**Hand-over after the customer visit**

The customer rents machine tools to small sheet-metal shops, mostly for six to twenty-four months. They want an open, single-table CNC fibre laser cutting machine for 3000 x 1500 mm sheet. We would build 300 a year.

- **Sheet:** up to a full sheet of 20 mm steel, 700 kg, slid on from a long side no more than 850 mm above the floor.
- **Cutting:** rapid moves of 75 m/min, 0.7 g, positions within ±0.1 mm. Everything that crosses the table must clear pieces tipped up 40 mm above a 20 mm sheet.
- **Laser:** from their pool, up to 3 kW, with a QBH plug. The fibre may bend to 100 mm radius at rest and 150 mm in motion. Cooling water and gases arrive in 8 mm tube.
- **Fumes:** their fans draw 2500 m³/h through a 200 mm duct. They want 0.4 m/s downwards at the cut.
- **Power:** 400 V three-phase, 3.5 kW without laser source, chiller and fan.
- **Moving house:** it travels in a lorry with 2.48 m clear width, and their lifting gear stops at 3 t.
- **Treatment:** steel dust, spatter, dropped sheets and operators with one day's training. Worn and dented parts must be changed on site with hand tools.
- **Safety:** stopping to IEC 60204-1. Each site supplies the fence and light curtain for the class 4 laser, and these must tie into the stop circuit.
- **Cost:** €22,000 at our works, without source, chiller and fan.

Our works cuts, bends, welds, machines and coats metal, and prints prototypes. Foundries, extruders, forges, moulders, rubber and board makers, and the usual catalogue houses supply the rest.

# The design

**What moves, and what stays still**

The heaviest thing that could move is the sheet. If the table moved under a fixed head, 700 kg at 0.7 g would need 4.8 kN, and the machine would be at least two sheets long. So the sheet lies still and a gantry crosses it. I estimate the gantry at 228 kg, 55 kg of that being the carriage. Travel is 3050 x 1530 mm, which leaves 25 and 15 mm beyond each edge of a centred sheet.

The lorry sets the width. The electrical enclosure is 284 mm deep and the machine is already about 2.28 m wide, so a cabinet hung outside would not fit in 2.48 m. The electrics go inside the body, low on the right and behind a door. The long cable chain runs on a ledge ahead of them, also on the right. The left side stays free for loading and for the scrap trays.

**A bed that can be lifted**

A cast bed damps well. But two side beams of 200 x 200 mm with 20 mm walls would weigh about 500 kg more than steel tube, and they need a 4.5 m pattern. I weld the bed from sawn S235 tube: side beams 200 x 200 x 8, six posts of the same tube and eight cross tubes of 100 x 100 x 6. With the carriage at one end, that side carries about 138 kg. Between posts 1630 mm apart the beam then sags 1354 N x 1630³ / (48 x 210,000 x 3.62·10⁷) = 0.016 mm.

Welding distorts the tubes, so the rails do not sit on them directly. Flats of 80 x 20 are welded on top, the bed is stress relieved, and 5 mm is milled off their seats. A ridge 3 mm high stays between rail and rack, and each is pushed against one side of it. Each side has two lengths of flat, to suit our miller's reach.

**The table takes the abuse**

Forty-eight slats of 3 mm steel stand at 75 mm pitch in slotted combs. They lift out by hand and are cut from plain strip, since they are burnt away in use. Their tips are 745 mm high. The rail bellows stop at 735 mm and their end frames at 742, so with the gantry parked at the rear a sheet slides on over them.

The inner combs span 755 mm between tubes, and a full sheet and the slats put about 1.0 N/mm on each. If they only stood on the tubes, 20 x 4 mm would be left below the slots: 1.0 x 755² / 12 / 267 mm³ = 178 MPa, against a yield of 235. That holds a sheet at rest, but one let go at the slat tips doubles the stress to 356 MPa and bends the comb. So the inner combs reach down between the tubes, 80 mm deep below the slots, and are welded to the tubes' sides: 4267 mm³, 11 MPa at rest and 22 when let go. How high a drop they take is to be tested. The table is a separate weldment on ten M6 screws and can be exchanged.

**Driving 3 metres at 75 m/min**

A ball screw with 40 mm lead would have to turn at 1875 rpm. At 40 mm diameter and 3.4 m length it whips at about 15.1·10⁷ x 35 / 3400² = 457 rpm. Rack and pinion has no such limit. I drive both ends of the gantry, because with one rack the far end would trail whenever the carriage stood there.

Each drive has a 750 W servo, a 7:1 planetary reducer and a module 2 pinion that moves 200 mm a turn. 3000 rpm / 7 x 0.2 m gives 86 m/min. Force is 2.39 N m x 7 x 0.95 / 0.0318 m = 500 N rated, 1500 N peak. With the carriage at one end, the nearer drive moves about 136 kg, which needs 935 N at 0.7 g. That is within the peak, but above the rating. Accelerating may fill about 29% of the time, (500/935)². The carriage needs 55 x 6.9 = 380 N, so a smaller motor would do. I still give it the same drive: one spare then covers three places.

The reducer's 3 arcmin of play is 0.028 mm at the pinion. Its plate shifts in slots to set the mesh.

**A light beam**

In steel, the same beam section would weigh 2.9 times as much. I use a two-cell 6063 extrusion, 2050 mm long, and 150 deep and 235 high without its feet and rack seat. At 300 machines that is 615 m a year, enough to pay for a die. The seats for two size 25 rails and the rack are milled, drilled and tapped. A plain 8 mm box of that outline sags 0.02 mm under the carriage. The steel rack has a single dowel in the middle, so that the aluminium can grow both ways. Saddles, risers and carriage plates are milled 6061.

The beam's underside is at 850 mm. With the head raised, the lowest parts over the sheet are the brackets of the rear cable tray, at 811 mm.

**The head**

The Z slide has two size 15 rails and a 16 x 10 ball screw with a 400 W servo: 1.27 x 2π / 0.010 x 0.9 = 720 N. That screw can run back under the slide's weight, so the motor has a spring brake. Stroke is 130 mm, ending 13 mm below the slat tips. The cutting head, with its focus motor, is bought.

**Keeping the fibre alive**

The fibre's 150 mm sets the chains. It rolls at 153 mm in the Y chain, on the outer lane of a 125 mm radius; at 150 in the X chain; and at 168 in the Z chain. Still bends are laid at 105. Motor leads, water, oxygen, nitrogen and oil share the chains. The head cover's lids carry nothing, so they come off without disturbing a line.

**Air where the cut is**

Spread over the whole table, 2500 m³/h gives about 0.13 m/s. I divide the bed into four bays with a gate each, and open the one under the head: 0.694 m³/s / (1.66 x 0.809 m²) = 0.52 m/s. Air cylinders move the gates, sheltered by the duct's roof; they need shop air at 6 bar, which the customer has yet to confirm. Funnels and chutes lead scrap into six trays that pull out to the left.

**Sheet, console and stopping**

Cladding is 2 mm DC01, laser-cut, folded and powder coated, in panels held mostly by M4 and M5 screws. A dent costs one panel. The console swings on two hollow steel spindles in bronze bushes, with its cables inside.

Three stop buttons open a two-channel relay. It calls a quick stop at once and cuts drive power after 0.5 s. The site's fence and curtain are to join the same channels; no lead or plug for them is in the model yet. Every X and Y stop has a switch and a hydraulic shock absorber; Z has switches and rubber rings. If both Y drives die at full speed, the gantry brings 233 J. With the carriage at one end, the nearer absorber takes 136 kg x 1.43² / 2 = 139 J, and 1500 N x 0.025 m = 38 J more from a drive that pushes on. That is 177 J, and the motor's rotor adds 0.8 kg x 0.02² / 4 x 314² = 8 J, so the Y stops have M25 absorbers of 200 J, which leaves 11% for the estimated mass. The carriage brings 56 + 30 + 8 = 94 J to its M20 ones of 100 J, which leaves 11% too. Gantry and carriage must be weighed, and the absorbers must grow if either exceeds its estimate by more than that.

**Building and servicing it**

The gates go in while the bed is welded, because duct and runner enclose them. The painted bed gets feet, air cylinders and trays, then the electrical plates, console arm, table, and side and rear cladding. Next come rails, racks, saddles and beam. The beam is squared and bolted before its dowel holes are reamed. Carriage, beam bellows and chains follow, with the front wall and console last. The Y motors come out through hatches; the X and Z motors stand under the head cover's lids. A pump oils the Y and X guides.

**Check**

- Sheet size: met, 3050 x 1530 mm of travel for 3000 x 1500.
- 700 kg: met at rest, 11 MPa in the inner combs. Dropped sheets: 22 MPa when let go at the slat tips; from higher up, to be tested.
- Loading height: met, 745 mm of 850, with the gantry parked at the rear and the sheet laid 20 to 25 mm forward of centre; further back it meets the gantry's guards. The table must get a stop to find those 5 mm.
- 75 m/min: met, 86.
- 0.7 g: the force suffices on estimated masses, without rotor inertia; to be tested.
- ±0.1 mm: to be tested.
- Clearance over tipped pieces: met with the head raised, 811 − 765 = 46 mm, against 40.
- Laser, water and gas connections: met, with a 3 kW QBH head and four 8 mm unions.
- Fibre: met at rest, 105 mm against 100. In motion not shown, with nothing to spare in the X chain: slack inside any of the chains can let it roll tighter than 150. All three need shelves that hold it outward, or larger radii.
- Draught: 0.52 m/s calculated without the air that leaks in round the trays, to be tested. The bulkhead holes are 176 mm, so air passes them at 29 m/s and the fan must overcome that; the customer must tell us its pressure at this flow.
- Power: met. Motors and 24 V supply total 2.9 kW rated, leaving 0.6 for losses.
- Lorry: met, 2278 mm over the stop buttons and duct screws, with the console swung to the front.
- Mass: estimated at 2430 kg of the 3000 allowed, to be weighed. Lifting: missed until there are eyes and locks.
- Repairs on site: met for slats, panels, trays and motors; missed for the gates, which have to be cut out. Each must become two halves screwed together, removable with the table off; their joint, and their way out past the duct's eave, have to be worked out. The risers also cover the screws of the front Y guide blocks, which must become reachable with the beam in place.
- Dust and spatter: bellows cover the X and Y guides and racks, the head cover shelters the Z guides, and the electrics have IP54 entries and filters; to be tested.
- One day's training: to be tried with the customer's operators.
- Stopping: to be tested to IEC 60204-1. Fence and curtain: missed until the rear wall has a plug for them, wired into both channels of the relay.
- Cost: not costed; bought parts and our hours at 300 a year must be added up against €22,000. Tube bed, extruded beam, folded sheet and the shared drive serve it.

Weak spots remain. There are no lifting eyes or fork pockets, and the tray runners clear the floor by 22 mm, too little for forks from the side, so the bed must be slung; for a rental machine that needs solving. The side beams must get four lifting eyes, any two able to carry the whole machine, and gantry and carriage a lock each; the slings' path and the locks' places have to be worked out. The Y chain carries itself over 1.8 m at the rear end, and its sag is to be tested. Racks, Z guides and ball nut are greased by hand, which renters will forget; the pump must feed them too.

**Slings, locks, fence plug and gates hold back the first machine**

The model that follows has none of these changes yet. The eyes, the locks and the fence plug hold up its release because someone could be hurt, the gates because renters could not keep it cutting.

design.py (build123d, millimetres) builds the pieces and their assembly, and ends with product, the parts list, where each made piece names the folder of its shop programs. Its other words: bodies: what moves as one, the first standing still; joins: how the copies of a body hold; joints: a tree, each at 0 in the pose drawn; stops: copies that meet at the end of a range; loops: pins that close a linkage; couples: gears, screws, belts and cables; cables: drawn only; order: each copy with the way it comes from, and how far; show: about six seconds of the product at work; slings: cloth or cord fast to two bodies; carries: the load of its use; yearly: how many are made in a year; spec: the ratings, loads, sizes and flows of such a product; drives: what moves each axis; tools: tool points with their payload; tolerances: datums, sizes and fits that matter, by piece. Part 1 of 6:

FILE: design.py
"""Open single-table fiber laser cutter for 3000 x 1500 sheet: gantry on two rack drives, rack-driven carriage, ball-screw Z slide."""

from dataclasses import dataclass
from functools import cache
from math import cos, hypot, pi, radians, sin, tan

from build123d import *

# x runs across the bed from its centre line, y from the front face to the rear. Gantry pieces have their origin
# under the middle of the beam's front face, carriage pieces under the middle of the carriage, console pieces under the post.

# ---------------------------------------------------------------- sizes

# Cladding
STRIP, SHEET, PLATE_3, LUG, BRACKET, SEAT, PLAQUE = 1, 2, 3, 4, 5, 6, 8  # thicknesses
LEFT, RIGHT, LENGTH = -1075, 1175, 4700
SKIRT, LEDGE, DECK, RIM, LIP = 110, 563, 702, 735, 760  # heights
CORNER, CORNER_R, RETURN, SILL = 75, 25, 28, 65  # corner posts; depth of the end panels' side and top flanges
DIVIDER_X, CAP_DEPTH = (-445, -405), 100
WALL_X, HEM, CABINET_Y, REAR_DECK_Y, LONG_BEND = 1033, 42, 2375, 3865, 6  # the last: outer radius along the sides
STRIPE_Z, FRONT_STRIPE, SIDE_STRIPE, STRIPE_DEPTH = (416, 465), (-988, -457), (88, 1108), 10
BADGE_X, BADGE_Z, BADGE_D, DISC_D, BADGE_DEPTH, BADGE_FACE = -703, 440, 185, 147, 44, 5
DOOR_Y, DOOR_Z, DOOR_GAP, DOOR_RIM = (2425, 4595), (168, 652), 2, 14
LATCH_Y, LATCH_Z, LATCH_CUT, LATCH_THROW = (3050, 3990), 609, (78, 18), 9
HINGE_X, HINGE_Z, HINGE_Y = 1169, 177, (2700, 3510, 4320)
STAY_X, STAY_Y, STAY_Z, RIB_Z, DOOR_STOP_Y = 1151, (2510, 4530), (330, 672), 565, (2600, 4420)  # the door's gas stays, rib and stops
LEFT_STOP_Z = 640  # a stop button in each panel of the loading side
PORT_D, PORT_Z = 200, 228
SERVICE_X, SERVICE_Z, SERVICE_SIZE, FITTING_PITCH = 638, 274, 130, (50, 62)
INLET_X, INLET_Z, INLET_D, GLAND_Z = 772, 256, 60, 172
VENT_X, VENT_Z = (920, 1040), (290, 420, 570, 690)

# Bed
BED_X, BED_TUBE, BED_TOP, BED_Y, END_PLATE = 930, 200, 670, (84, 4616), 10
BED_IN, BED_OUT, BED_UNDER, BED_MID = BED_X - BED_TUBE / 2, BED_X + BED_TUBE / 2, BED_TOP - BED_TUBE, LENGTH / 2
BAY, BULKHEAD = 815, 6
STATIONS = [400 + k * BAY for k in range(5)]
POSTS_Y = STATIONS[::2]
FOOT_Z, FOOT_SIZE, WINDOW = (25, 45), (210, 240), (110, 55)
CROSS, CROSS_TOP, CROSS_Y = 100, 590, [180, *STATIONS, 3830, 4520]
FRAME, FRAME_Z, FRAME_INSET, EDGE, EDGE_X = 40, SKIRT + SHEET, 54, 30, 1007  # the tubes that carry the cladding
FRAME_WALL, EDGE_WALL = 5, 4  # one diameter of thread for M5 and M4
SKIRT_X = (LEFT + 25, RIGHT - 25)
STUB, STUB_X = 900, (-580, 680)
SIDE_SPAN = BED_MID - CORNER
SIDE_SCREWS = [k * 510 for k in range(-2, 3)]
SIDE_Y = [BED_MID + s * SIDE_SPAN / 2 + y for s in (-1, 1) for y in SIDE_SCREWS]
DUCT_W, DUCT_Z, DUCT_HOLE, DUCT_INLET = 240, (136, 326), 176, ((180, 320), (175, 275))
GATE_Y, GATE_PLAY, GATE_STROKE, RAM_X, RAM_Z, RAM_Y = (170, 330), 1.5, 160, 144, 225, 534
AIR_WAY, AIR_HOLE, EAVE = (RAM_X, 272), 30, 185
HOSE_WAY, AIR_FEED = (745, 270), (800, 235)  # through the bulkheads, under the right-hand funnels
TRAY_PITCH, TRAY_Z, TRAY_HALF, RUNNER_X = 455, (56, 106), 1030, 650
TRAY_Y = [y + k * TRAY_PITCH for y in STATIONS[1::2] for k in (-1, 0, 1)]
TRAY_RAIL, TRAY_GAUGE, RUNNER_TUBE = (45, 30, 4), 439, (50, 30, 3, 6)  # the rails' angle, and the width over a pair of them
RUNNER_TOP = TRAY_Z[0] - TRAY_RAIL[2]
HANGER_X, HANGER_Y, HANGER_Z = 866, (2400, 2650, 2825, 3520, 3795, 4520), (250, 430)
PANEL_X = HANGER_X + FRAME / 2 + LUG  # face of the electrical plates
FLOOR_Z, FAN_AT = FRAME_Z + FRAME + SHEET, (960, 3960)
ENCLOSURE_X, ENCLOSURE_Y, ENCLOSURE_TOP = (HANGER_X - FRAME / 2, 1130), (2760, BED_Y[1]), 580  # shuts in the electrics; chain, pump and valves stand ahead of it
OPENING, OPENING_Y, OPENING_Z, COVER_LAP, GASKET = (800, 340), (3195, 4155), 366, 24, 2
ENTRY, FRONT_ENTRY, REAR_ENTRY, OUTLET, OUTLET_AT = (84, 64), (1082, 512), (4578, 205), 92, (1060, 400)

# Table
TABLE_X, TABLE_TUBE, TABLE_WALL, TABLE_Y = 770, 60, 4, (210, 3795)
COMB_X, COMB, COMB_TOP, COMB_ROOT, COMB_SLOT = (-787, -262, 262, 787), 4, 712, 670, 3.2
SLAT, SLAT_Z, SLAT_PITCH, SLATS, TOOTH, TOOTH_PITCH, TEETH = 3, (665, 745), 75, 48, 25, 48, 33
SLAT_Y = [240 + k * SLAT_PITCH for k in range(SLATS)]

# Guides and rack drives
# HG25 and HG15 guides: rail width, rail height, block width, block length, assembled height, hole square, screw, counterbore depth, thread depth, rail's hole
HG25, HG15 = (23, 22, 48, 84, 40, 35, 6, 9, 8, 7), (15, 15, 34, 61, 28, 26, 4, 5, 5, 4.5)
RAIL_PITCH, RACK_PITCH = 60, 125
Y_RAIL, X_RAIL, Z_RAIL, Y_RACK, X_RACK = 3580, 1840, 278, 3400, 1700
PAD_X, PAD_TOP, RAIL_X, RACK_X = (846, 926), BED_TOP + 15, 870, 908
PAD_HALF, PAD_JOINT = Y_RAIL / 2 + 10, 60
SHOULDER = 3  # height of the milled edges that rails and racks are pushed against
RACK, RACK_HOLE, RACK_LINE, RACK_BORE = 24, 8, 14, 7  # section; back face to the screws; screws to the pitch line; the screws' holes
PINION_D, REDUCTION, LEAD = 63.66, 7, 10  # module 2, 30 helical teeth: 200 a turn
PINION_X = RACK_X + RACK_LINE + PINION_D / 2
DRIVE_PLATE, REDUCER_D, REDUCER_PILOT, REDUCER_TOP = (100, 130, 12), 90, 68, 112
OVERTRAVEL = 10
Y_REACH, X_REACH, FOCUS_TRAVEL = 3050 / 2 + OVERTRAVEL, 1530 / 2 + OVERTRAVEL, 12
SWITCH, SENSE, TRIP = (18, 30, 10), 8, 8  # a limit switch; its sensing spot from its middle; how far it acts before the buffer
BUFFER_D, BUFFER_Z, BUFFER_STROKE, BUFFER_BLOCK, STOP_WIDTH, SHIM = 20, 21, 20, (45, 80), 52, 5
BUFFER_NUT = (24, 6)  # the shock absorber's lock nut: across flats, thick
HEAVY_BUFFER, HEAVY_NUT = (25, 25, 100), (32, 8)  # the gantry's shock absorbers: thread, stroke, body length; their lock nuts
STRIKER, X_STRIKER = (40, 36, 32), 128  # its size; its face from the carriage's middle
DISTRIBUTOR, OIL_HOLE = (20, 70, 24), 14

# Gantry
BEAM_Y, CARRIAGE_X = 2120, -382
PLATE = 25  # saddles and the carriage's top
SADDLE_X, SADDLE_W, SADDLE_Y, SADDLE_Z = 932, 220, (-30, 430), PAD_TOP + HG25[4]
SADDLE_TOP, SADDLE_MID = SADDLE_Z + PLATE, sum(SADDLE_Y) / 2
Y_BLOCKS, Y_DRIVE, RISER_BACK = (30, 370), 320, 208
BEAM_HALF, BEAM_DEPTH, BEAM_Z, BEAM_WALL, BEAM_FOOT = 1025, 150, (850, 1085), 8, (30, 16)
X_RAIL_Z, X_RACK_Y, X_RACK_Z = (905, 1055), 28, BEAM_Z[1] + 10
SWITCH_LEAD_X, TOE_Y = 780, BEAM_DEPTH + BEAM_FOOT[0] / 2
X_DRIVE = X_RACK_Y + RACK_LINE + PINION_D / 2
END_X, END_Y, END_Z, END_SLIT_Z = (945, 1045), (-130, 212), (845, 1152), 1035
BOX_Y, BOX_TOP, LEAD_HOLE_Y, BOX_LEAD_HOLE = 213, 1016, 380, 40
GUARD, GUARD_Z, GUARD_HALF = 220, 762, 106
CHANNEL_Y, CHANNEL_Z, CHANNEL_END, CHANNEL_BRACKET_X = (330, 480), (1040, 1105), -1000, 450
SWITCH_LEAD_Z, SWITCH_LEAD_HOLE = 1060, 18  # the X switches' leads leave the channel through its front wall, below the head cover's path
SPOUT_X, SPOUT_FLOOR, SPOUT_R = 1047, 811, 45  # the duct that joins the Y and X chains
PLEAT, Y_PLEAT, X_PLEAT_PITCH, Y_PLEAT_PITCH = 24, 20, 46, 62
X_BELLOWS_Y, X_BELLOWS_Z, X_FRAME = (-120, 208), (852, 1149), 4
Y_BELLOWS_HALF, Y_BELLOWS_Z, Y_BELLOWS_EAR = 96, (712, 735), 742
CHAIN_WALL = 1.5
Y_CHAIN_X, Y_CHAIN_W, Y_CHAIN_H, Y_CHAIN_R, Y_LOOP, Y_ANCHOR = 1102, 104, 80, 125, 1480, 2470
X_CHAIN_W, X_CHAIN_H, X_CHAIN_R, X_LOOP, X_ANCHOR, X_CHAIN_END = 100, 50, 150, -860, 40, -75  # the radius is the fiber's least in motion
Z_CHAIN_W, Z_CHAIN_H, Z_CHAIN_Y, Z_CHAIN_TOP = 86, 65, (-117.5, 192.5), 1738
CHANNEL_MID = sum(CHANNEL_Y) / 2
Y_RUNS = (LEDGE + Y_CHAIN_H / 2, LEDGE + Y_CHAIN_H / 2 + 2 * Y_CHAIN_R)
X_RUNS = (CHANNEL_Z[0] + SHEET + X_CHAIN_H / 2, CHANNEL_Z[0] + SHEET + X_CHAIN_H / 2 + 2 * X_CHAIN_R)

# Carriage and Z unit
HOOD_HALF, HOOD_Y, HOOD_Z, HOOD_WAIST = 145, (-255, 325), (868, 1435), 1126
NOSE_HALF, NOSE_Y, PLAQUE_Z, ARCH = 120, -166, 1222, (102, 72, 1045)  # arch: width at foot and crown, top
BASE_HALF, BASE_Y, BASE_FOOT, TOP_Z, TOP_FRONT = 100, (-60, -HG25[4]), 850, X_RACK_Z + HG25[4], -116
X_BLOCKS, Z_RAIL_X, Z_RAIL_MID, Z_BLOCKS, CHEEK = 58, 60, 991, (1023, 1095), 12
SLIDE_HALF, SLIDE_Y, SLIDE_Z, MAST_HALF, MAST_TOP, SHELF = 80, (-130, -118), (960, 1130), 43, 1431, 4
SCREW_Y, SUPPORT_Z, FOOTSTEP_Z, NUT_Z, RING = BASE_Y[0] - 25, (1072, 1097), (852, 872), (1016, 1063), 5
Z_TRIPS = (869, 1118)  # the switches see the steel of the blocks just outside the stroke of 130, which ends 13 below the slats' tips
TIP_Z, HEAD_AXIS, HEAD_LUGS = 862, 75.5, (111, 188)
HEAD_Y = SLIDE_Y[0] - HEAD_AXIS
MANIFOLD_Y = 255
HOOD_FLANGE, HOOD_SEAM_X, HOOD_TAB_Z = 24, HOOD_HALF - 14, (1385, 1425)  # the sides' top flanges and rear tabs, and the screws in them
STAND_Y, STAND_HALF = (156, 290), Z_CHAIN_W / 2 + 6  # front edges of the chain stand's arm and of its full width; half the arm

# Console
PIVOT, ARM, ARM_ANGLE, ARM_Z, SWING = (940, 155), 370, -26, 58, 45
POST_TUBE, SLEEVE, ELBOW_CUT, ELBOW_LEG = (50, 40, 3, 6), (60, 50, 4.5, 9), 22, 90  # tubes: width, depth, wall, radius
TOP_SLEEVE, SHOE, ELBOW_MITRE = 70, 122, 22.5
POST_PLAY = (SLEEVE[0] - POST_TUBE[0]) / 2 - SLEEVE[2]  # the set screws push the post over, into a corner of each sleeve
POST_Z = (ARM_Z + ELBOW_CUT - (SLEEVE[0] / 2 - SLEEVE[2]) * tan(radians(ELBOW_MITRE)) - 2 * POST_PLAY, 950)  # it stands on the elbow's slanted wall
COLLAR_D, COLLAR, SPINDLE_D, SPINDLE_BORE, SPINDLE = 64, 42, 35, 25, 90
HOUSING_D, HOUSING_FLANGE, HOUSING_Z, BUSH_D, BUSH, SWIVEL_CIRCLE, STOP_LUG_Z = 60, 104, (3, 73), 42, 20, 85, (-14, -4)
CASE_HALF, CASE_BACK, CASE_Z, HATCH = 100, 82, (989, 1146), 112
LEAD_HOLE, MONITOR_LEAD_Y = 24, -88
MONITOR, MONITOR_AT, MONITOR_TILT = (260, 475, 30), (-136, 1247), 11
NECK_Y, NECK_KNEE, NECK_SLOPE = -108, 925, 30
BAR_HALF, BAR_Y, BAR_Z, SHELF_FRONT, SHELF_Z = 215, (-291, -236), (824, 894), -498, (856, 878)
BUTTONS_X, BAR_WINDOW = [-175 + 70 * k for k in range(6)], (372, 36)  # the first button stops the machine, and the second resets it
BAR_MID = sum(BAR_Y) / 2

# ISO metric screws: pitch, clearance hole, socket head, key
METRIC = {3: (0.5, 3.4, 5.5, 2.5), 4: (0.7, 4.5, 7, 3), 5: (0.8, 5.5, 8.5, 4), 6: (1, 6.6, 10, 5), 8: (1.25, 9, 13, 6), 10: (1.5, 11, 16, 8)}
CLINCH_HOLE, WASHER_5, WASHER_8 = 5.4, 1, 1.6  # for an M4 self-clinching nut; thicknesses of ISO 7089 washers

# ---------------------------------------------------------------- features

CUT = Mode.SUBTRACT
UP, DOWN, EAST, WEST, BACK, FRONT = (0, 0, 1), (0, 0, -1), (1, 0, 0), (-1, 0, 0), (0, 1, 0), (0, -1, 0)
WAYS = {"X": Vector(EAST), "Y": Vector(BACK), "Z": Vector(UP)}
PLANES = {"X": Plane.YZ, "Y": Plane.XZ, "Z": Plane.XY}
HANGING = (Align.CENTER, Align.CENTER, Align.MAX)


def about(middle, size):
    return middle - size / 2, middle + size / 2


def both(half):
    return -half, half


def row(length, pitch, margin=20):
    """Places at one pitch, centred on a length."""
    count = int((length - 2 * margin) // pitch) + 1
    return [(k - (count - 1) / 2) * pitch for k in range(count)]


def circle_of(d, count, start):
    return [(d / 2 * cos(a), d / 2 * sin(a)) for a in (radians(start + 360 / count * k) for k in range(count))]


def square(u, v, r=0):
    return [(u[0], v[0], r), (u[1], v[0], r), (u[1], v[1], r), (u[0], v[1], r)]


def outline(points):
    """A face through corners (u, v) or (u, v, radius)."""
    spots, ends, edges = [Vector(*p[:2]) for p in points], [], []
    for k, (point, spot) in enumerate(zip(points, spots)):
        if len(point) == 2 or not point[2]:
            ends.append((spot, spot))
            continue
        a, b = (spots[k - 1] - spot).normalized(), (spots[(k + 1) % len(spots)] - spot).normalized()
        r, half = point[2], radians(a.get_angle(b)) / 2
        ends.append((spot + a * (r / tan(half)), spot + (a + b).normalized() * (r / sin(half) - r), spot + b * (r / tan(half))))
    for before, here in zip(ends[-1:] + ends, ends):
        if (here[0] - before[-1]).length > 1e-6:
            edges.append(Edge.make_line(before[-1], here[0]))
        if len(here) == 3:
            edges.append(Edge.make_three_point_arc(*here))
    return Face(Wire(edges))


def turn_at(points, k):
    """1 where a path turns left, -1 where it turns right."""
    a, b, c = (Vector(*p[:2]) for p in points[k - 1:k + 2])
    return 1 if (b - a).cross(c - b).Z > 0 else -1


def beside(points, offset):
    """A path moved to its left; the radii follow."""
    spots = [Vector(*p[:2]) for p in points]
    normals = [Vector(UP).cross(b - a).normalized() for a, b in zip(spots, spots[1:])]
    moved = []
    for k, (a, b) in enumerate(zip(normals[:1] + normals, normals + normals[-1:])):
        spot = spots[k] + (a + b) * (offset / (1 + a.dot(b)))
        moved.append((spot.X, spot.Y, points[k][2] - turn_at(points, k) * offset if len(points[k]) == 3 else 0))
    return moved


def band(points, a, b):
    return beside(points, a) + beside(points, b)[::-1]


def prism(axis, span, points, mode=Mode.ADD):
    """Extrudes an outline along an axis. Its corners are (y, z) for X, (x, z) for Y and (x, y) for Z."""
    face = points if isinstance(points, Face) else outline(points)
    extrude(Pos(WAYS[axis] * span[0]) * (PLANES[axis] * face), span[1] - span[0], dir=WAYS[axis], mode=mode)


def block(x, y, z, mode=Mode.ADD):
    prism("Z", z, square(x, y), mode)


def rod(axis, span, d, at=(0, 0), mode=Mode.ADD):
    prism(axis, span, Pos(*at) * Face(Wire.make_circle(d / 2)), mode)


def tube(axis, span, w, h, wall, r, at=(0, 0)):
    prism(axis, span, square(about(at[0], w), about(at[1], h), r))
    prism(axis, span, square(about(at[0], w - 2 * wall), about(at[1], h - 2 * wall), r - wall), CUT)


def turned(points, mode=Mode.ADD):
    """Revolves (radius, z) corners about Z."""
    revolve(Plane.XZ * outline(points), Axis.Z, mode=mode)


def fold(axis, span, points, t=SHEET):
    """Bent sheet. The points follow one face, with the metal to their left, or right if t is negative; the inner radius is one thickness."""
    bends = [p if len(p) == 3 else (*p, abs(t) * (2 if turn_at(points, k) * t > 0 else 1)) for k, p in enumerate(points[1:-1], 1)]
    prism(axis, span, band([points[0], *bends, points[-1]], 0, t))


def pan(axis, face, way, u, v, flanges, t=SHEET):
    """A panel square to an axis, with flanges toward way at the low and high ends of u and of v; 0 leaves one off."""
    first, second = [a for a in "XYZ" if a != axis]
    for across, along, span, run, mine, others in ((first, second, u, v, flanges[:2], flanges[2:]), (second, first, v, u, flanges[2:], flanges[:2])):
        if any(mine):
            points = [(span[0], face + way * mine[0])] * bool(mine[0]) + [(span[0], face), (span[1], face)] + [(span[1], face + way * mine[1])] * bool(mine[1])
            swap = axis < across
            fold(along, (run[0] + 2 * t * bool(others[0]), run[1] - 2 * t * bool(others[1])), [p[::-1] if swap else p for p in points], t * way * (-1 if swap else 1))


def mitre(z, angle, way):
    """Cuts a tube along Z at a slant, keeping what lies toward way."""
    split(bisect_by=Plane((0, 0, z), z_dir=(-tan(radians(angle)) * way, 0, way)), keep=Keep.TOP)


@dataclass(eq=False)
class Screws:
    """A set of like screws, studs or pins. The heads bear at spots and face way; grip is what they pass before the thread."""
    kind: str
    d: int
    length: float
    way: tuple
    spots: list
    grip: float
    body: object = "bed"  # one name, or one for each frame
    frames: tuple = (Location(),)
    sunk: float = 0  # depth of the counterbore
    through: float = 0  # depth of the tapped hole, where it goes right through
    hole: float = 0  # the clearance hole of a bought part that has its own size

    @property
    def name(self):
        return f"{self.kind} {self.d}x{self.length}" if self.kind == "Dowel" else f"{self.kind} M{self.d}x{self.length}"

    def seats(self):
        return [Plane(spot, z_dir=self.way).location for spot in self.spots]

    def threads(self, place=Location(), depth=None):
        """The tapped holes of a bought part that stands at place."""
        ends = [[tuple((place.inverse() * seat * Pos(0, 0, -s)).position) for s in (self.grip, self.grip + (depth or self.through or self.length - self.grip + 2))] for seat in self.seats()]
        return [{"male": False, "d": self.d, "pitch": METRIC[self.d][0], "from": a, "to": b} for a, b in ends]


def sink(screws, start, depth, d, place):
    with Locations(*[place.inverse() * seat * Pos(0, 0, -start) for seat in screws.seats()]):
        Cylinder(d / 2, depth, align=HANGING, mode=CUT)


def clear(*sets, place=Location()):
    """Clearance holes and counterbores, in a piece that stands at place."""
    for screws in sets:
        sink(screws, 0, screws.grip, screws.hole or METRIC[screws.d][1], place)
        if screws.sunk:
            sink(screws, -screws.sunk, screws.sunk, METRIC[screws.d][2] + 1, place)


def tap(*sets, place=Location(), pilot=True):
    """Tapped holes; a blind one has its tap drill three pitches deeper."""
    for screws in sets:
        pitch, depth = METRIC[screws.d][0], screws.through or screws.length - screws.grip + 2
        sink(screws, screws.grip, depth, screws.d, place)
        if pilot and not screws.through:
            sink(screws, screws.grip, depth + 3 * pitch, screws.d - pitch, place)


def clinch(screws, place=Location()):
    """Holes for self-clinching nuts, where the sheet is too thin to be tapped."""
    sink(screws, screws.grip, SHEET, CLINCH_HOLE, place)


def ream(*sets, place=Location()):
    for pins in sets:
        sink(pins, 0, pins.length + 3, pins.d, place)


def grid(us, vs):
    return [(u, v) for u in us for v in vs]


# ---------------------------------------------------------------- frames

GANTRY = Pos(0, BEAM_Y, 0)
CARRIAGE = Pos(CARRIAGE_X, BEAM_Y, 0)
HEAD = Pos(0, HEAD_Y, TIP_Z)
SIDES = [Pos(0, BED_MID, 0) * Rot(0, 0, a) for a in (0, 180)]  # right and left side of the bed
SADDLES = [GANTRY * Pos(s * SADDLE_X, 0, 0) for s in (1, -1)]
Y_DRIVE_AT, X_DRIVE_AT = Pos(PINION_X - SADDLE_X, Y_DRIVE, SADDLE_Z), Pos(0, X_DRIVE, TOP_Z) * Rot(0, 0, 90)
DRIVES = [SADDLES[0] * Y_DRIVE_AT, GANTRY * Pos(-PINION_X, Y_DRIVE, SADDLE_Z) * Rot(0, 0, 180), CARRIAGE * X_DRIVE_AT]
DRIVE_BODIES, DRIVE_NAMES = ["gantry", "gantry", "carriage"], ["right", "left", "cross"]
PINIONS, ROTORS = [f"{n} pinion" for n in DRIVE_NAMES], [f"{n} rotor" for n in DRIVE_NAMES]
Y_STOPS = [Pos(PINION_X, s * (Y_REACH + SADDLE_Y[1] - SADDLE_MID), BED_TOP + SHIM) * Rot(0, 0, 90 - 90 * s) for s in (-1, 1)]
X_STOPS = [Pos(s * (X_REACH + X_STRIKER), X_DRIVE, BEAM_Z[1]) * Rot(0, 0, -90 * s) for s in (-1, 1)]
STOPS, STOP_BODIES = [side * at for side in SIDES for at in Y_STOPS] + [GANTRY * at for at in X_STOPS], ["bed"] * 4 + ["gantry"] * 2
Y_STRIKERS = [Pos(PINION_X - SADDLE_X, y, SADDLE_Z) for y in (SADDLE_Y[0] + STRIKER[1] / 2, SADDLE_Y[1] - STRIKER[1] / 2)]
X_STRIKERS = [Pos(x, X_DRIVE, TOP_Z) * Rot(0, 0, 90) for x in both(X_STRIKER - STRIKER[1] / 2)]
STRIKERS = [GANTRY * Pos(s * PINION_X, at.position.Y, SADDLE_Z) for s in (1, -1) for at in Y_STRIKERS] + [CARRIAGE * at for at in X_STRIKERS]
STRIKER_BODIES = ["gantry"] * 4 + ["carriage"] * 2
X_RAILS = [Pos(0, 0, z) * Rot(90, 0, 0) * Rot(0, 0, 90) for z in X_RAIL_Z]
Z_RAILS = [Pos(x, BASE_Y[0], Z_RAIL_MID) * Rot(90, 0, 0) for x in both(Z_RAIL_X)]
X_RACK_AT = Pos(0, X_RACK_Y, X_RACK_Z) * Rot(0, 0, 90)
Y_RAIL_AT, Y_RACK_AT = Pos(RAIL_X, 0, PAD_TOP), Pos(RACK_X, 0, PAD_TOP)
GUARDS = [at * Pos(0, y, 0) * Rot(0, 0, a) for y, a in zip(SADDLE_Y, (0, 180)) for at in SADDLES]
BAYS = [Pos(0, y, 0) for y in STATIONS[:-1]]
GATES = [f"gate {k}" for k in (1, 2, 3, 4)]
CONSOLE = Pos(*PIVOT, 0) * Rot(0, 0, ARM_ANGLE) * Pos(ARM, 0, 0)
SWIVEL_AT = [Pos(-ARM, 0, ARM_Z + SLEEVE[0] / 2 + COLLAR), Pos(0, 0, POST_Z[1] + COLLAR)]
SWIVELS = [CONSOLE * at for at in SWIVEL_AT]
SCREEN = Pos(0, *MONITOR_AT) * Rot(-MONITOR_TILT, 0, 0)
Z_SWITCHES = [Pos(BASE_HALF - CHEEK, BASE_Y[0] - 16, z + s * SENSE) * Rot(0, -90, 0) * Rot(0, 0, 90 * s) for z, s in zip(Z_TRIPS, (1, -1))]
Y_SWITCH_AT = Pos(0, -TRIP - SENSE, SEAT)
Y_OIL_AT, X_OIL_AT, Y_OIL_WAY, X_OIL_WAY = Pos(-95, 290, SADDLE_TOP), Pos(100, -10, TOP_Z + PLATE) * Rot(0, 0, 180), (RAIL_X - SADDLE_X, 290), (0, -30)
DISTRIBUTORS = [SADDLES[0] * Y_OIL_AT, SADDLES[1] * Pos(-2 * Y_OIL_AT.position.X, 0, 0) * Y_OIL_AT * Rot(0, 0, 180), CARRIAGE * X_OIL_AT]
STAYS = [Pos(STAY_X, y, 0) for y in STAY_Y]
STAY_EYES, STAY_BODIES, STAY_RODS = [at * Pos(0, 0, z) for z in STAY_Z for at in STAYS], ["front stay", "rear stay"], ["front stay rod", "rear stay rod"]
TRAYS, TRAY_BODIES = [Pos(0, y, 0) for y in TRAY_Y], [f"tray {k + 1}" for k in range(len(TRAY_Y))]
COVERS = [Pos(ENCLOSURE_X[1], y, OPENING_Z) for y in OPENING_Y]
DIN_RAILS = [Pos(PANEL_X, y, z) for y, z in ((4345, 352), (4345, 232))]
SERVO_DRIVES = [Pos(PANEL_X, 3850 + 75 * k, 325) for k in range(4)]
FILTER_AT, PC_AT, HEIGHT_AT = Pos(PANEL_X, 4155, 325), Pos(PANEL_X, 2985, 335), Pos(PANEL_X, 3205, 345)
VALVES_AT, PUMP_AT = Pos(PANEL_X, 2580, 345), Pos(PANEL_X, 2470, 335)
STANDOFF, HEADER_AT = (4.2, 3, 10), (40, 5)
BOARD_PLUGS = {**{f"switch {k + 1}": (16 * k - 56, -1) for k in range(8)}, "supply": (-56, 1), "gas": (-34, 1), "gates": (-10, 1), "pump": (12, 1)}  # place along the lower or upper edge
BOARD, BOARD_AT = (160, 100, 1.6), Location(Plane((PANEL_X - LUG + STANDOFF[2], 3390, 345), x_dir=BACK, z_dir=EAST))

# ---------------------------------------------------------------- screws; the long ones that move or shake go in with medium threadlocker

CAP, BUTTON, SET, STUD, DOWEL = "Cap screw", "Button screw", "Set screw", "Stud", "Dowel"


def rail_screws(guide, length, grip_more, **more):
    grip = guide[1] - guide[7]
    return Screws(CAP, guide[6], grip + grip_more, UP, [(0, y, grip) for y in row(length, RAIL_PITCH, 10)], grip, sunk=guide[7], hole=guide[9], **more)


def rack_screws(length, **more):
    return Screws(CAP, 6, 25, UP, [(0, y, 17) for y in row(length, RACK_PITCH)], 17, sunk=RACK - 17, hole=RACK_BORE, **more)


def case_screws(at, w, h):
    """Through the two lugs of an electrical unit, into its plate."""
    return Screws(CAP, 4, 8, EAST, [(3, y, z) for y, z in grid(both(w / 2 - 8), both(h / 2 + 6))], 3, frames=at, through=LUG)


def block_holes(guide, us, vs):
    return [(u + a, v + b) for u, v in grid(us, vs) for a, b in grid(both(guide[5] / 2), both(guide[5] / 2))]


def handed(screws, side):
    """A set of the right-hand saddle or beam end, for the left."""
    return Screws(**{**vars(screws), "way": (-screws.way[0], *screws.way[1:]), "spots": [(-x, y, z) for x, y, z in screws.spots], "frames": [side]})


# Guides, racks and stops
Y_RAIL_SCREWS = rail_screws(HG25, Y_RAIL, 7, frames=[side * Y_RAIL_AT for side in SIDES], through=PAD_TOP - BED_TOP)
X_RAIL_SCREWS = rail_screws(HG25, X_RAIL, 12, body="gantry", frames=[GANTRY * at for at in X_RAILS], through=16)
Z_RAIL_SCREWS = rail_screws(HG15, Z_RAIL, 10, body="carriage", frames=[CARRIAGE * at for at in Z_RAILS])
Y_RACK_SCREWS = rack_screws(Y_RACK, frames=[side * Y_RACK_AT for side in SIDES], through=PAD_TOP - BED_TOP)
X_RACK_SCREWS = rack_screws(X_RACK, body="gantry", frames=[GANTRY * X_RACK_AT], through=18)
# The steel X rack has one dowel, in the middle, from which the aluminium beam grows both ways. The Y racks' two holes get their last reaming through the rack, once it is screwed down.
Y_RACK_PINS, X_RACK_PINS = (Screws(DOWEL, 8, 36, UP, [(0, y, RACK) for y in places], RACK, screws.body, screws.frames, through=screws.through)
                            for places, screws in ((both(Y_RACK / 2 - 140), Y_RACK_SCREWS), ([0], X_RACK_SCREWS)))
STOP_SPOTS = [(x, y, 27) for x, y in grid(both(18.5), about(sum(BUFFER_BLOCK) / 2, 19))]
Y_STOP_SCREWS = Screws(CAP, 6, 40, UP, STOP_SPOTS, 27 + SHIM, "bed", STOPS[:4], sunk=9, through=8)
X_STOP_SCREWS = Screws(CAP, 6, 35, UP, STOP_SPOTS, 27, "gantry", STOPS[4:], sunk=9, through=BEAM_WALL)
SWITCH_SCREWS = Screws(CAP, 3, 12, UP, [(x, -SENSE, 6.5) for x in both(5)], 6.5, STOP_BODIES + ["carriage"] * 2,
                       [at * Y_SWITCH_AT for at in STOPS] + [CARRIAGE * at for at in Z_SWITCHES], sunk=3.5, through=CHEEK)
STRIKER_SCREWS = Screws(CAP, 6, 40, DOWN, [(x, 0, 7 - STRIKER[2]) for x in both(11)], STRIKER[2] - 7, STRIKER_BODIES, STRIKERS, sunk=7)
# Rack drive
REDUCER_SCREWS = Screws(BUTTON, 6, 20, DOWN, [(x, y, -DRIVE_PLATE[2]) for x, y in circle_of(80, 4, 45)], DRIVE_PLATE[2], DRIVE_BODIES, DRIVES)
MOTOR_SCREWS = Screws(CAP, 6, 20, UP, [(x, y, REDUCER_TOP + 8) for x, y in circle_of(90, 4, 45)], 8, DRIVE_BODIES, DRIVES)
MESH_SCREWS = Screws(CAP, 8, 35, UP, [(x, y, PLATE + WASHER_8) for x, y in grid(both(38), both(54))], PLATE + WASHER_8, DRIVE_BODIES, DRIVES, through=DRIVE_PLATE[2])
PINION_SCREWS = Screws(BUTTON, 8, 20, DOWN, [(0, 0, -39)], 3.5, PINIONS, DRIVES)
OIL_SCREWS = Screws(CAP, 5, 30, UP, [(0, y, DISTRIBUTOR[2]) for y in both(28)], DISTRIBUTOR[2], DRIVE_BODIES, DISTRIBUTORS)
# Gantry
SADDLE_SCREWS = Screws(CAP, 6, 25, UP, [(x, y, SADDLE_TOP - 7) for x, y in block_holes(HG25, [RAIL_X - SADDLE_X], Y_BLOCKS)], PLATE - 7, "gantry", SADDLES[:1], sunk=7)
RISER_FLOOR = BEAM_Z[0] - 55
RISER_SCREWS = Screws(CAP, 10, 65, UP, [(x, y, RISER_FLOOR) for x, y in grid(both(75), (80, 130))], RISER_FLOOR - SADDLE_TOP, "gantry", SADDLES, through=PLATE)
RISER_PINS = Screws(DOWEL, 8, 60, UP, [(0, y, RISER_FLOOR) for y in (30, 130)], RISER_FLOOR - SADDLE_TOP, "gantry", SADDLES)
FOOT_LINES = (-BEAM_FOOT[0] / 2, TOE_Y)
BEAM_SCREWS = Screws(CAP, 10, 35, UP, [(x, y, BEAM_Z[0] + BEAM_FOOT[1]) for x, y in grid(both(75), FOOT_LINES)], BEAM_FOOT[1], "gantry", SADDLES)
BEAM_PINS = Screws(DOWEL, 8, 30, UP, [(0, y, BEAM_Z[0] + BEAM_FOOT[1]) for y in FOOT_LINES], BEAM_FOOT[1], "gantry", SADDLES)
END_SCREWS = Screws(BUTTON, 8, 25, EAST, [(BEAM_HALF + END_PLATE, y, z) for y, z in grid((12, BEAM_DEPTH - 12), (BEAM_Z[0] + 12, BEAM_Z[1] - 12))], END_PLATE, "gantry", [GANTRY])
END_BELLOWS_SCREWS = Screws(CAP, 4, 20, EAST, [(BEAM_HALF + END_PLATE, y, z) for y, z in grid((X_BELLOWS_Y[0] + 11, X_BELLOWS_Y[1] - 11), (900, 1060))], END_PLATE + X_FRAME, "gantry", [GANTRY])
END_COVER_SCREWS = Screws(BUTTON, 4, 10, UP, [(BEAM_HALF + END_PLATE / 2, y, END_Z[1]) for y in (-70, 150)], SHEET, "gantry", [GANTRY])
BOX_SCREW_Y, BOX_SCREW_Z, BOX_HALF = (240, 355, 405), SADDLE_Z + 12, SADDLE_W / 2 + SHEET
BOX_INNER_SCREWS = Screws(BUTTON, 5, 12, WEST, [(-BOX_HALF, y, BOX_SCREW_Z) for y in BOX_SCREW_Y], SHEET, "gantry", SADDLES[:1])
BOX_HATCH_SCREWS = Screws(BUTTON, 5, 8, WEST, [(-BOX_HALF, y, BOX_TOP - 12) for y in (250, 390)], SHEET, "gantry", SADDLES[:1], through=SEAT)
BOX_OUTER_SCREWS = Screws(BUTTON, 5, 12, EAST, [(BOX_HALF, y, BOX_SCREW_Z) for y in BOX_SCREW_Y], SHEET, "gantry", SADDLES[:1])
BOX_FRONT_SCREW = Screws(BUTTON, 5, 12, EAST, BOX_OUTER_SCREWS.spots[:1], SHEET, "gantry", SADDLES[:1])
SPOUT_SCREWS = Screws(BUTTON, 5, 14, EAST, [(SPOUT_X, y, BOX_SCREW_Z) for y in BOX_SCREW_Y[1:]], SPOUT_X - SADDLE_X - SADDLE_W / 2, "gantry", [GANTRY])
SPOUT_BARS = [Pos(0, y, 0) for y in (CHANNEL_Y[0] + SHEET + 8, CHANNEL_Y[1] - SHEET - 8)]
WRAP_SCREWS = Screws(BUTTON, 4, 8, EAST, [(RIGHT, 0, z) for z in (845, 1005)], SHEET, "gantry", [GANTRY * at for at in SPOUT_BARS], through=SEAT)
GUARD_SCREWS = Screws(BUTTON, 4, 8, FRONT, [(x, -PLATE_3, z) for x, z in grid(both(85), (780, 825))], PLATE_3, "gantry", GUARDS)
CHANNEL_AT = [Pos(x, 0, 0) for x in both(CHANNEL_BRACKET_X)]
CHANNEL_SCREWS = Screws(BUTTON, 6, 12, DOWN, [(26, y, BEAM_Z[0] - 4) for y in (45, 105)], 4, "gantry", [GANTRY * at for at in CHANNEL_AT], through=BEAM_WALL)
Y_BELLOWS_SPANS = [(BED_Y[0], BEAM_Y + SADDLE_Y[0]), (BEAM_Y + SADDLE_Y[1], BED_Y[1])]
Y_BELLOWS_ENDS = [Pos(s * SADDLE_X, y, 0) * Rot(0, 0, a) for span in Y_BELLOWS_SPANS for s in (1, -1) for y, a in zip(span, (0, 180))]
Y_BELLOWS_SCREWS = Screws(BUTTON, 4, 10, BACK, [(x, 3, Y_BELLOWS_EAR - 7) for x in both(80)], 3, ["bed", "gantry"] * 2 + ["gantry", "bed"] * 2, Y_BELLOWS_ENDS)
# Chains
Y_CHAIN_FOOT = Screws(BUTTON, 5, 10, DOWN, [(Y_CHAIN_X + x, Y_ANCHOR - 25, LEDGE - LUG) for x in both(20)], LUG, through=6)
Y_CHAIN_HEAD = Screws(BUTTON, 5, 16, DOWN, [(Y_CHAIN_X + x, CHANNEL_Y[0] + 25, SPOUT_FLOOR) for x in both(20)], SHEET, "gantry", [GANTRY], through=6)
X_CHAIN_FOOT = Screws(BUTTON, 5, 8, DOWN, [(X_ANCHOR - 25, CHANNEL_MID + y, CHANNEL_Z[0]) for y in both(30)], SHEET, "gantry", [GANTRY], through=6)
X_CHAIN_HEAD = Screws(BUTTON, 5, 16, DOWN, [(X_CHAIN_END - 25, CHANNEL_MID + y, X_RUNS[1] - X_CHAIN_H / 2 - SHEET) for y in both(30)], SHEET, "carriage", [CARRIAGE], through=6)
Z_CHAIN_FOOT = Screws(BUTTON, 4, 10, DOWN, [(x, Z_CHAIN_Y[1] - 21, HOOD_Z[1] - LUG) for x in both(28)], LUG, "carriage", [CARRIAGE], through=6)
Z_CHAIN_HEAD = Screws(BUTTON, 4, 16, DOWN, [(x, Z_CHAIN_Y[0] + 21, MAST_TOP) for x in both(28)], SHELF, "slide", [CARRIAGE], through=6)
# Carriage and Z unit
ON_CARRIAGE, ON_SLIDE = dict(body="carriage", frames=[CARRIAGE]), dict(body="slide", frames=[CARRIAGE])
BASE_SCREWS = Screws(CAP, 6, 20, FRONT, [(x, BASE_Y[0] + 7, z) for x, z in block_holes(HG25, both(X_BLOCKS), X_RAIL_Z)], 13, sunk=7, **ON_CARRIAGE)
TOP_SCREWS = Screws(CAP, 8, 35, UP, [(x, sum(BASE_Y) / 2, TOP_Z + PLATE - 9) for x in (-80, -42, 42, 80)], PLATE - 9, sunk=9, **ON_CARRIAGE)
CHEEK_AT = [Pos(x, 0, 0) for x in both(BASE_HALF - CHEEK / 2)]
CHEEK_SCREWS = Screws(CAP, 5, 25, BACK, [(0, BASE_Y[1] - 6, z) for z in (945, 1015, 1086)], 14, "carriage", [CARRIAGE * at for at in CHEEK_AT], sunk=6)
CHEEK_TOP_SCREWS = Screws(CAP, 5, 30, UP, [(0, -80, TOP_Z + PLATE - 7)], PLATE - 7, "carriage", [CARRIAGE * at for at in CHEEK_AT], sunk=7)
SUPPORT_SCREWS = Screws(CAP, 6, 40, FRONT, [(x, BASE_Y[0] - 31, z) for x, z in grid(both(23), (*about(sum(SUPPORT_Z) / 2, 13), sum(FOOTSTEP_Z) / 2))], 31, sunk=1.5, through=20, **ON_CARRIAGE)  # BK12, BF12
Z_MOTOR_SCREWS = Screws(CAP, 5, 16, UP, [(x, SCREW_Y + y, TOP_Z + PLATE + 6) for x, y in circle_of(70, 4, 45)], 6, **ON_CARRIAGE)
SLIDE_SCREWS = Screws(CAP, 4, 40, FRONT, [(x, SLIDE_Y[0] + 6, z) for x, z in block_holes(HG15, both(Z_RAIL_X), Z_BLOCKS)], 36, sunk=6, **ON_SLIDE)
NUT_SCREWS = Screws(BUTTON, 5, 20, UP, [(x, SCREW_Y + y, NUT_Z[1]) for x, y in circle_of(38, 4, 45)], 10, **ON_SLIDE)
BRACKET_SCREWS = Screws(CAP, 5, 16, FRONT, [(x, SLIDE_Y[0] + 6, z) for x, z in grid(both(22), (NUT_Z[0] + 10, NUT_Z[0] + 28))], 6, sunk=6, **ON_SLIDE)
HEAD_SCREWS = Screws(CAP, 6, 16, FRONT, [(x, SLIDE_Y[0] - 5.5, TIP_Z + z) for x, z in grid(both(50), HEAD_LUGS)], 5.5, sunk=6.5, through=12, **ON_SLIDE)
SHELF_SCREWS = Screws(CAP, 5, 16, UP, [(x, sum(SLIDE_Y) / 2, MAST_TOP + SHELF) for x in both(30)], SHELF, **ON_SLIDE)
AMPLIFIER_SCREWS = Screws(CAP, 3, 25, FRONT, [(-60, SLIDE_Y[0] - 18, z) for z in (1072, 1120)], 18, through=12, **ON_SLIDE)
MANIFOLD_SCREWS = Screws(CAP, 5, 40, UP, [(x, MANIFOLD_Y, TOP_Z + PLATE + 30) for x in both(72)], 30, **ON_CARRIAGE)
HOOD_SCREWS = Screws(BUTTON, 5, 12, EAST, [(HOOD_HALF, y, TOP_Z + 12) for y in (230, 300)], SHEET, **ON_CARRIAGE)
HOOD_BELLOWS_SCREWS = Screws(BUTTON, 4, 16, EAST, [(HOOD_HALF + X_FRAME, y, X_BELLOWS_Z[1] + 6) for y in (-70, 20, 160)], X_FRAME + SHEET, **ON_CARRIAGE)
LID_SCREWS = Screws(BUTTON, 4, 6, UP, [(HOOD_SEAM_X, y, HOOD_Z[1]) for y in (-110, 80, 270)], SHEET, **ON_CARRIAGE)
STAND_SCREWS = Screws(BUTTON, 5, 16, BACK, [(x, HOOD_Y[1] + LUG, TOP_Z + 12) for x in (-110, -40, 40, 110)], LUG, **ON_CARRIAGE)
HOOD_BACK_SCREW = Screws(BUTTON, 4, 10, BACK, [(HOOD_SEAM_X, HOOD_Y[1] + LUG, sum(HOOD_TAB_Z) / 2)], LUG, **ON_CARRIAGE)
PERCH_SCREWS = Screws(BUTTON, 4, 6, BACK, [(X_CHAIN_END - 12 + x, HOOD_Y[1] + LUG + SHEET, X_RUNS[1] - X_CHAIN_H / 2 - 26) for x in (-38, 0, 38)], SHEET, through=LUG, **ON_CARRIAGE)
NOSE_MID = 1150
NOSE_Z = [NOSE_MID + z for z in (-250, 0, 250)]
NOSE_SCREWS = Screws(BUTTON, 4, 6, EAST, [(HOOD_HALF, NOSE_Y + 16, z) for z in NOSE_Z], SHEET, **ON_CARRIAGE)
NOSE_STUDS = Screws(STUD, 4, 10, FRONT, [(x, HOOD_Y[0], z) for x, z in grid(both(104), NOSE_Z)], 2 * SHEET, **ON_CARRIAGE)
# Table and cladding
TABLE_SCREWS = Screws(CAP, 6, 10, UP, [(x, 0, CROSS_TOP + TABLE_WALL) for x in both(TABLE_X)], TABLE_WALL, frames=[Pos(0, y, 0) for y in STATIONS], through=6)
DECK_SCREWS = Screws(BUTTON, 6, 8, UP, [(x, CROSS_Y[-2], CROSS_TOP + SHEET) for x in both(TABLE_X)], SHEET, through=6)
DECK_BACK_SCREWS = Screws(BUTTON, 5, 8, FRONT, [(x, LENGTH - FRAME_INSET - FRAME / 2 - SHEET, DECK + 16) for x in (-700, 0, 700)], SHEET, through=FRAME_WALL)
PANELS_AT = [Pos(0, BED_MID + s * SIDE_SPAN / 2, 0) for s in (-1, 1)]
LEFT_TOP = Screws(BUTTON, 4, 6, UP, [(-EDGE_X, y, DECK) for y in SIDE_SCREWS], SHEET, frames=PANELS_AT, through=EDGE_WALL)
LEFT_UNDER = Screws(BUTTON, 5, 8, DOWN, [(SKIRT_X[0], y, SKIRT) for y in SIDE_SCREWS], SHEET, frames=PANELS_AT, through=FRAME_WALL)
RIGHT_TOP = Screws(BUTTON, 4, 6, UP, [(EDGE_X, y, DECK) for y in SIDE_Y], SHEET, through=EDGE_WALL)
RIGHT_UNDER = Screws(BUTTON, 5, 8, DOWN, [(SKIRT_X[1], y, SKIRT) for y in SIDE_Y], SHEET, through=FRAME_WALL)
TOP_RAIL_X = (-900, -550, 550, 900)
FRONT_TOP = Screws(BUTTON, 5, 8, UP, [(x, FRAME_INSET, RIM) for x in TOP_RAIL_X[:2]], SHEET, through=FRAME_WALL)
FRONT_UNDER = Screws(BUTTON, 5, 8, DOWN, [(x, FRAME_INSET, SKIRT) for x in (-900, -550, -300, 150, 600, 1050)], SHEET, through=FRAME_WALL)
REAR_TOP = Screws(BUTTON, 5, 8, UP, [(x, LENGTH - FRAME_INSET, RIM) for x in TOP_RAIL_X], SHEET, through=FRAME_WALL)
REAR_UNDER = Screws(BUTTON, 5, 8, DOWN, [(x + dx, LENGTH - FRAME_INSET, SKIRT) for x, dx in grid(STUB_X, both(350))], SHEET, through=FRAME_WALL)
SEAM_MID = (SKIRT + RIM) / 2
SEAM_Z = [SEAM_MID + z for z in (-230, 80, -80, 230)]


def seam(x, way, y):
    """Joins two end panels through their side flanges, from inside."""
    return Screws(BUTTON, 4, 6, way, [(x + way[0] * SHEET, y, z) for z in SEAM_Z], SHEET, through=EDGE_WALL)


WHITE_SEAMS = [seam(LEFT + CORNER, EAST, 17), seam(DIVIDER_X[0], WEST, 17)]
GREY_SEAMS = [seam(DIVIDER_X[1], EAST, 17), seam(RIGHT - CORNER, WEST, 17)]
REAR_SEAMS = [seam(LEFT + CORNER, EAST, LENGTH - 17), seam(RIGHT - CORNER, WEST, LENGTH - 17)]
LATCH_STUDS = Screws(STUD, 4, 12, EAST, [(RIGHT, y + dy, LATCH_Z) for y, dy in grid(LATCH_Y, both(49))], SHEET + 3, "door")
BADGE_SCREWS = Screws(BUTTON, 5, 12, BACK, [(BADGE_X + x, SHEET, BADGE_Z + z) for x, z in circle_of(160, 4, 45)], SHEET)
SERVICE_SCREWS = Screws(BUTTON, 4, 8, BACK, [(SERVICE_X + x, LENGTH + 3, SERVICE_Z + z) for x, z in grid(both(57), both(57))], 3)
FITTINGS = [(SERVICE_X + x, SERVICE_Z + z) for x, z in grid(both(FITTING_PITCH[0] / 2), both(FITTING_PITCH[1] / 2))]
# Electrics
PLATE_SCREWS = Screws(BUTTON, 5, 10, EAST, [(PANEL_X, 0, z) for z in HANGER_Z], LUG, frames=[Pos(0, y, 0) for y in HANGER_Y], through=FRAME_WALL)
DIN_SCREWS = Screws(BUTTON, 4, 6, EAST, [(1, y, 0) for y in both(130)], 1, frames=DIN_RAILS, through=LUG)
DRIVE_CASE, FILTER_CASE, PC_CASE, HEIGHT_CASE, VALVE_CASE, PUMP_CASE = (55, 170, 170), (60, 150, 70), (260, 190, 70), (150, 110, 50), (100, 50, 60), (110, 190, 120)
DRIVE_SCREWS, FILTER_SCREWS = case_screws(SERVO_DRIVES, *DRIVE_CASE[:2]), case_screws([FILTER_AT], *FILTER_CASE[:2])
CONTROL_SCREWS = [case_screws([at], *size[:2]) for at, size in ((PC_AT, PC_CASE), (HEIGHT_AT, HEIGHT_CASE), (VALVES_AT, VALVE_CASE), (PUMP_AT, PUMP_CASE))]
BOARD_SCREWS = Screws(BUTTON, 3, 6, UP, [(x, y, BOARD[2]) for x, y in grid(both(BOARD[0] / 2 - 5), both(BOARD[1] / 2 - 5))], BOARD[2], frames=[BOARD_AT])
FAN_SCREWS = Screws(CAP, 4, 45, UP, [(FAN_AT[0] + x, FAN_AT[1] + y, FLOOR_Z + 38) for x, y in grid(both(52.5), both(52.5))], 38)
COVER_SPOTS = grid((-OPENING[0] / 2 - 11, -137, 137, OPENING[0] / 2 + 11), both(OPENING[1] / 2 + 11)) + grid(both(OPENING[0] / 2 + 11), [0])
COVER_SCREWS = Screws(BUTTON, 4, 10, EAST, [(ENCLOSURE_X[1] + GASKET + SHEET, mid + y, OPENING_Z + z) for mid in OPENING_Y for y, z in COVER_SPOTS], GASKET + SHEET)
BED_EARTH = Screws(BUTTON, 5, 8, EAST, [(BED_OUT + WASHER_5, 4490, 520)], WASHER_5, through=8)
DOOR_EARTH = Screws(STUD, 5, 12, EAST, [(RIGHT, 2600, 260)], SHEET + WASHER_5, "door")
SLIDE_EARTH = Screws(BUTTON, 5, 8, FRONT, [(-34, SLIDE_Y[0] - WASHER_5, 1230)], WASHER_5, through=12, **ON_SLIDE)
# Console
SWIVEL_SCREWS = Screws(CAP, 6, 16, DOWN, [(x, y, HOUSING_Z[0] - SEAT) for x, y in circle_of(SWIVEL_CIRCLE, 3, 0)], SEAT, ["bed", "console"], SWIVELS, through=10)
POST_SCREW_Z = [ARM_Z + ELBOW_CUT + ELBOW_LEG - 30, POST_Z[1] - 60, POST_Z[1] - 20]
POST_SCREWS = Screws(SET, 4, 5, EAST, [(POST_TUBE[0] / 2 - POST_PLAY + 5, y, z) for y, z in grid(both(10), POST_SCREW_Z)], 0, "arm", [CONSOLE])

POST_BACK_Z = [POST_SCREW_Z[0] - 35, POST_SCREW_Z[0] + 15, POST_Z[1] - 57, POST_Z[1] - 20]
POST_BACK_SCREWS = Screws(SET, 6, 6, BACK, [(0, POST_TUBE[1] / 2 - POST_PLAY + 6, z) for z in POST_BACK_Z], 0, "arm", [CONSOLE])
BAR_SCREWS = Screws(BUTTON, 3, 6, DOWN, [(x, BAR_MID + y, BAR_Z[0] - SHEET) for x, y in grid(both(BAR_HALF - 15), both(12))], SHEET, "console", [CONSOLE], through=3)
HATCH_SCREWS = Screws(BUTTON, 4, 6, UP, [(x, y, CASE_Z[1] + SHEET) for x, y in grid(both(HATCH / 2 + 8), both(40))], SHEET, "console", [CONSOLE])
VESA_SCREWS = Screws(BUTTON, 4, 12, BACK, [(x, MONITOR[2] + 5, z) for x, z in grid(both(50), both(50))], 5, "console", [CONSOLE * SCREEN])  # VESA 100

LEFT_SADDLE_SCREWS, LEFT_BOX_INNER, LEFT_BOX_HATCH, LEFT_BOX_OUTER = (handed(s, SADDLES[1]) for s in (SADDLE_SCREWS, BOX_INNER_SCREWS, BOX_HATCH_SCREWS, BOX_OUTER_SCREWS))
LEFT_END_SCREWS, LEFT_END_BELLOWS, LEFT_END_COVER = (handed(s, GANTRY) for s in (END_SCREWS, END_BELLOWS_SCREWS, END_COVER_SCREWS))
LEFT_HOOD_SCREWS, LEFT_HOOD_BELLOWS, LEFT_LID_SCREWS, LEFT_NOSE_SCREWS, LEFT_HOOD_BACK = (handed(s, CARRIAGE) for s in (HOOD_SCREWS, HOOD_BELLOWS_SCREWS, LID_SCREWS, NOSE_SCREWS, HOOD_BACK_SCREW))
# Sheets that carry clinch nuts: the screws that go into them, and which of their frames
CLINCHED = [("Corner post-1", WHITE_SEAMS[0], 0), ("Corner post-2", REAR_SEAMS[1], 0), ("Corner post-3", REAR_SEAMS[0], 0), ("Tall corner post-1", GREY_SEAMS[1], 0),
            ("Rear wall-1", SERVICE_SCREWS, 0), ("Cabinet floor-1", FAN_SCREWS, 0), ("Motor box-1", GUARD_SCREWS, 2), ("Motor box-2", GUARD_SCREWS, 3),
            ("Enclosure front-1", COVER_SCREWS, 0), ("Right hood side-1", LID_SCREWS, 0), ("Left hood side-1", LEFT_LID_SCREWS, 0),
            ("Hood cheek-1", NOSE_SCREWS, 0), ("Hood cheek-2", LEFT_NOSE_SCREWS, 0), ("Case wrap-1", HATCH_SCREWS, 0),
            ("Right hood side-1", HOOD_BACK_SCREW, 0), ("Left hood side-1", LEFT_HOOD_BACK, 0)]

# ---------------------------------------------------------------- bed: one weldment, stress relieved by vibration and painted

BIG_TUBE, CROSS_TUBE, TIE_TUBE = (BED_TUBE, BED_TUBE, 8, 16), (CROSS, CROSS, 6, 12), (CROSS, CROSS, 5, 10)
FRAME_TUBE, EDGE_TUBE, TABLE_SECTION = (FRAME, FRAME, FRAME_WALL, 10), (EDGE, EDGE, EDGE_WALL, 8), (TABLE_TUBE, TABLE_TUBE, TABLE_WALL, 8)
MIDDLE, PAD_RIDGE = Pos(0, BED_MID, 0), (RAIL_X + HG25[0] / 2, RACK_X - RACK_HOLE)


@cache
def make_side_beam():
    with BuildPart() as beam:
        tube("Y", both(BED_Y[1] - BED_MID), *BIG_TUBE, (BED_X, BED_TOP - BED_TUBE / 2))
        for at in Y_STOPS:
            tap(Y_STOP_SCREWS, place=at.inverse())
        tap(BED_EARTH, place=MIDDLE)
    return beam.part


@cache
def make_post():
    with BuildPart() as post:
        tube("Z", (FOOT_Z[1], BED_UNDER), *BIG_TUBE)
        # The window lets a spanner onto the levelling foot's nut.
        prism("X", (BED_TUBE / 2 - 10, BED_TUBE), square(both(WINDOW[0] / 2), (0, FOOT_Z[1] + WINDOW[1]), 10), CUT)
    return post.part


@cache
def make_foot_plate():
    with BuildPart() as plate:
        prism("Z", FOOT_Z, square(both(FOOT_SIZE[0] / 2), both(FOOT_SIZE[1] / 2), 10))
        rod("Z", FOOT_Z, 20, mode=CUT)  # M20
    return plate.part


@cache
def make_cross_tube():
    with BuildPart() as cross:
        tube("X", both(BED_IN), *CROSS_TUBE, (0, CROSS_TOP - CROSS / 2))
        tap(TABLE_SCREWS)
    return cross.part


@cache
def make_tie():
    with BuildPart() as tie:
        tube("Y", both(BAY - BED_TUBE / 2), *TIE_TUBE, (0, FRAME_Z + CROSS / 2))
    return tie.part
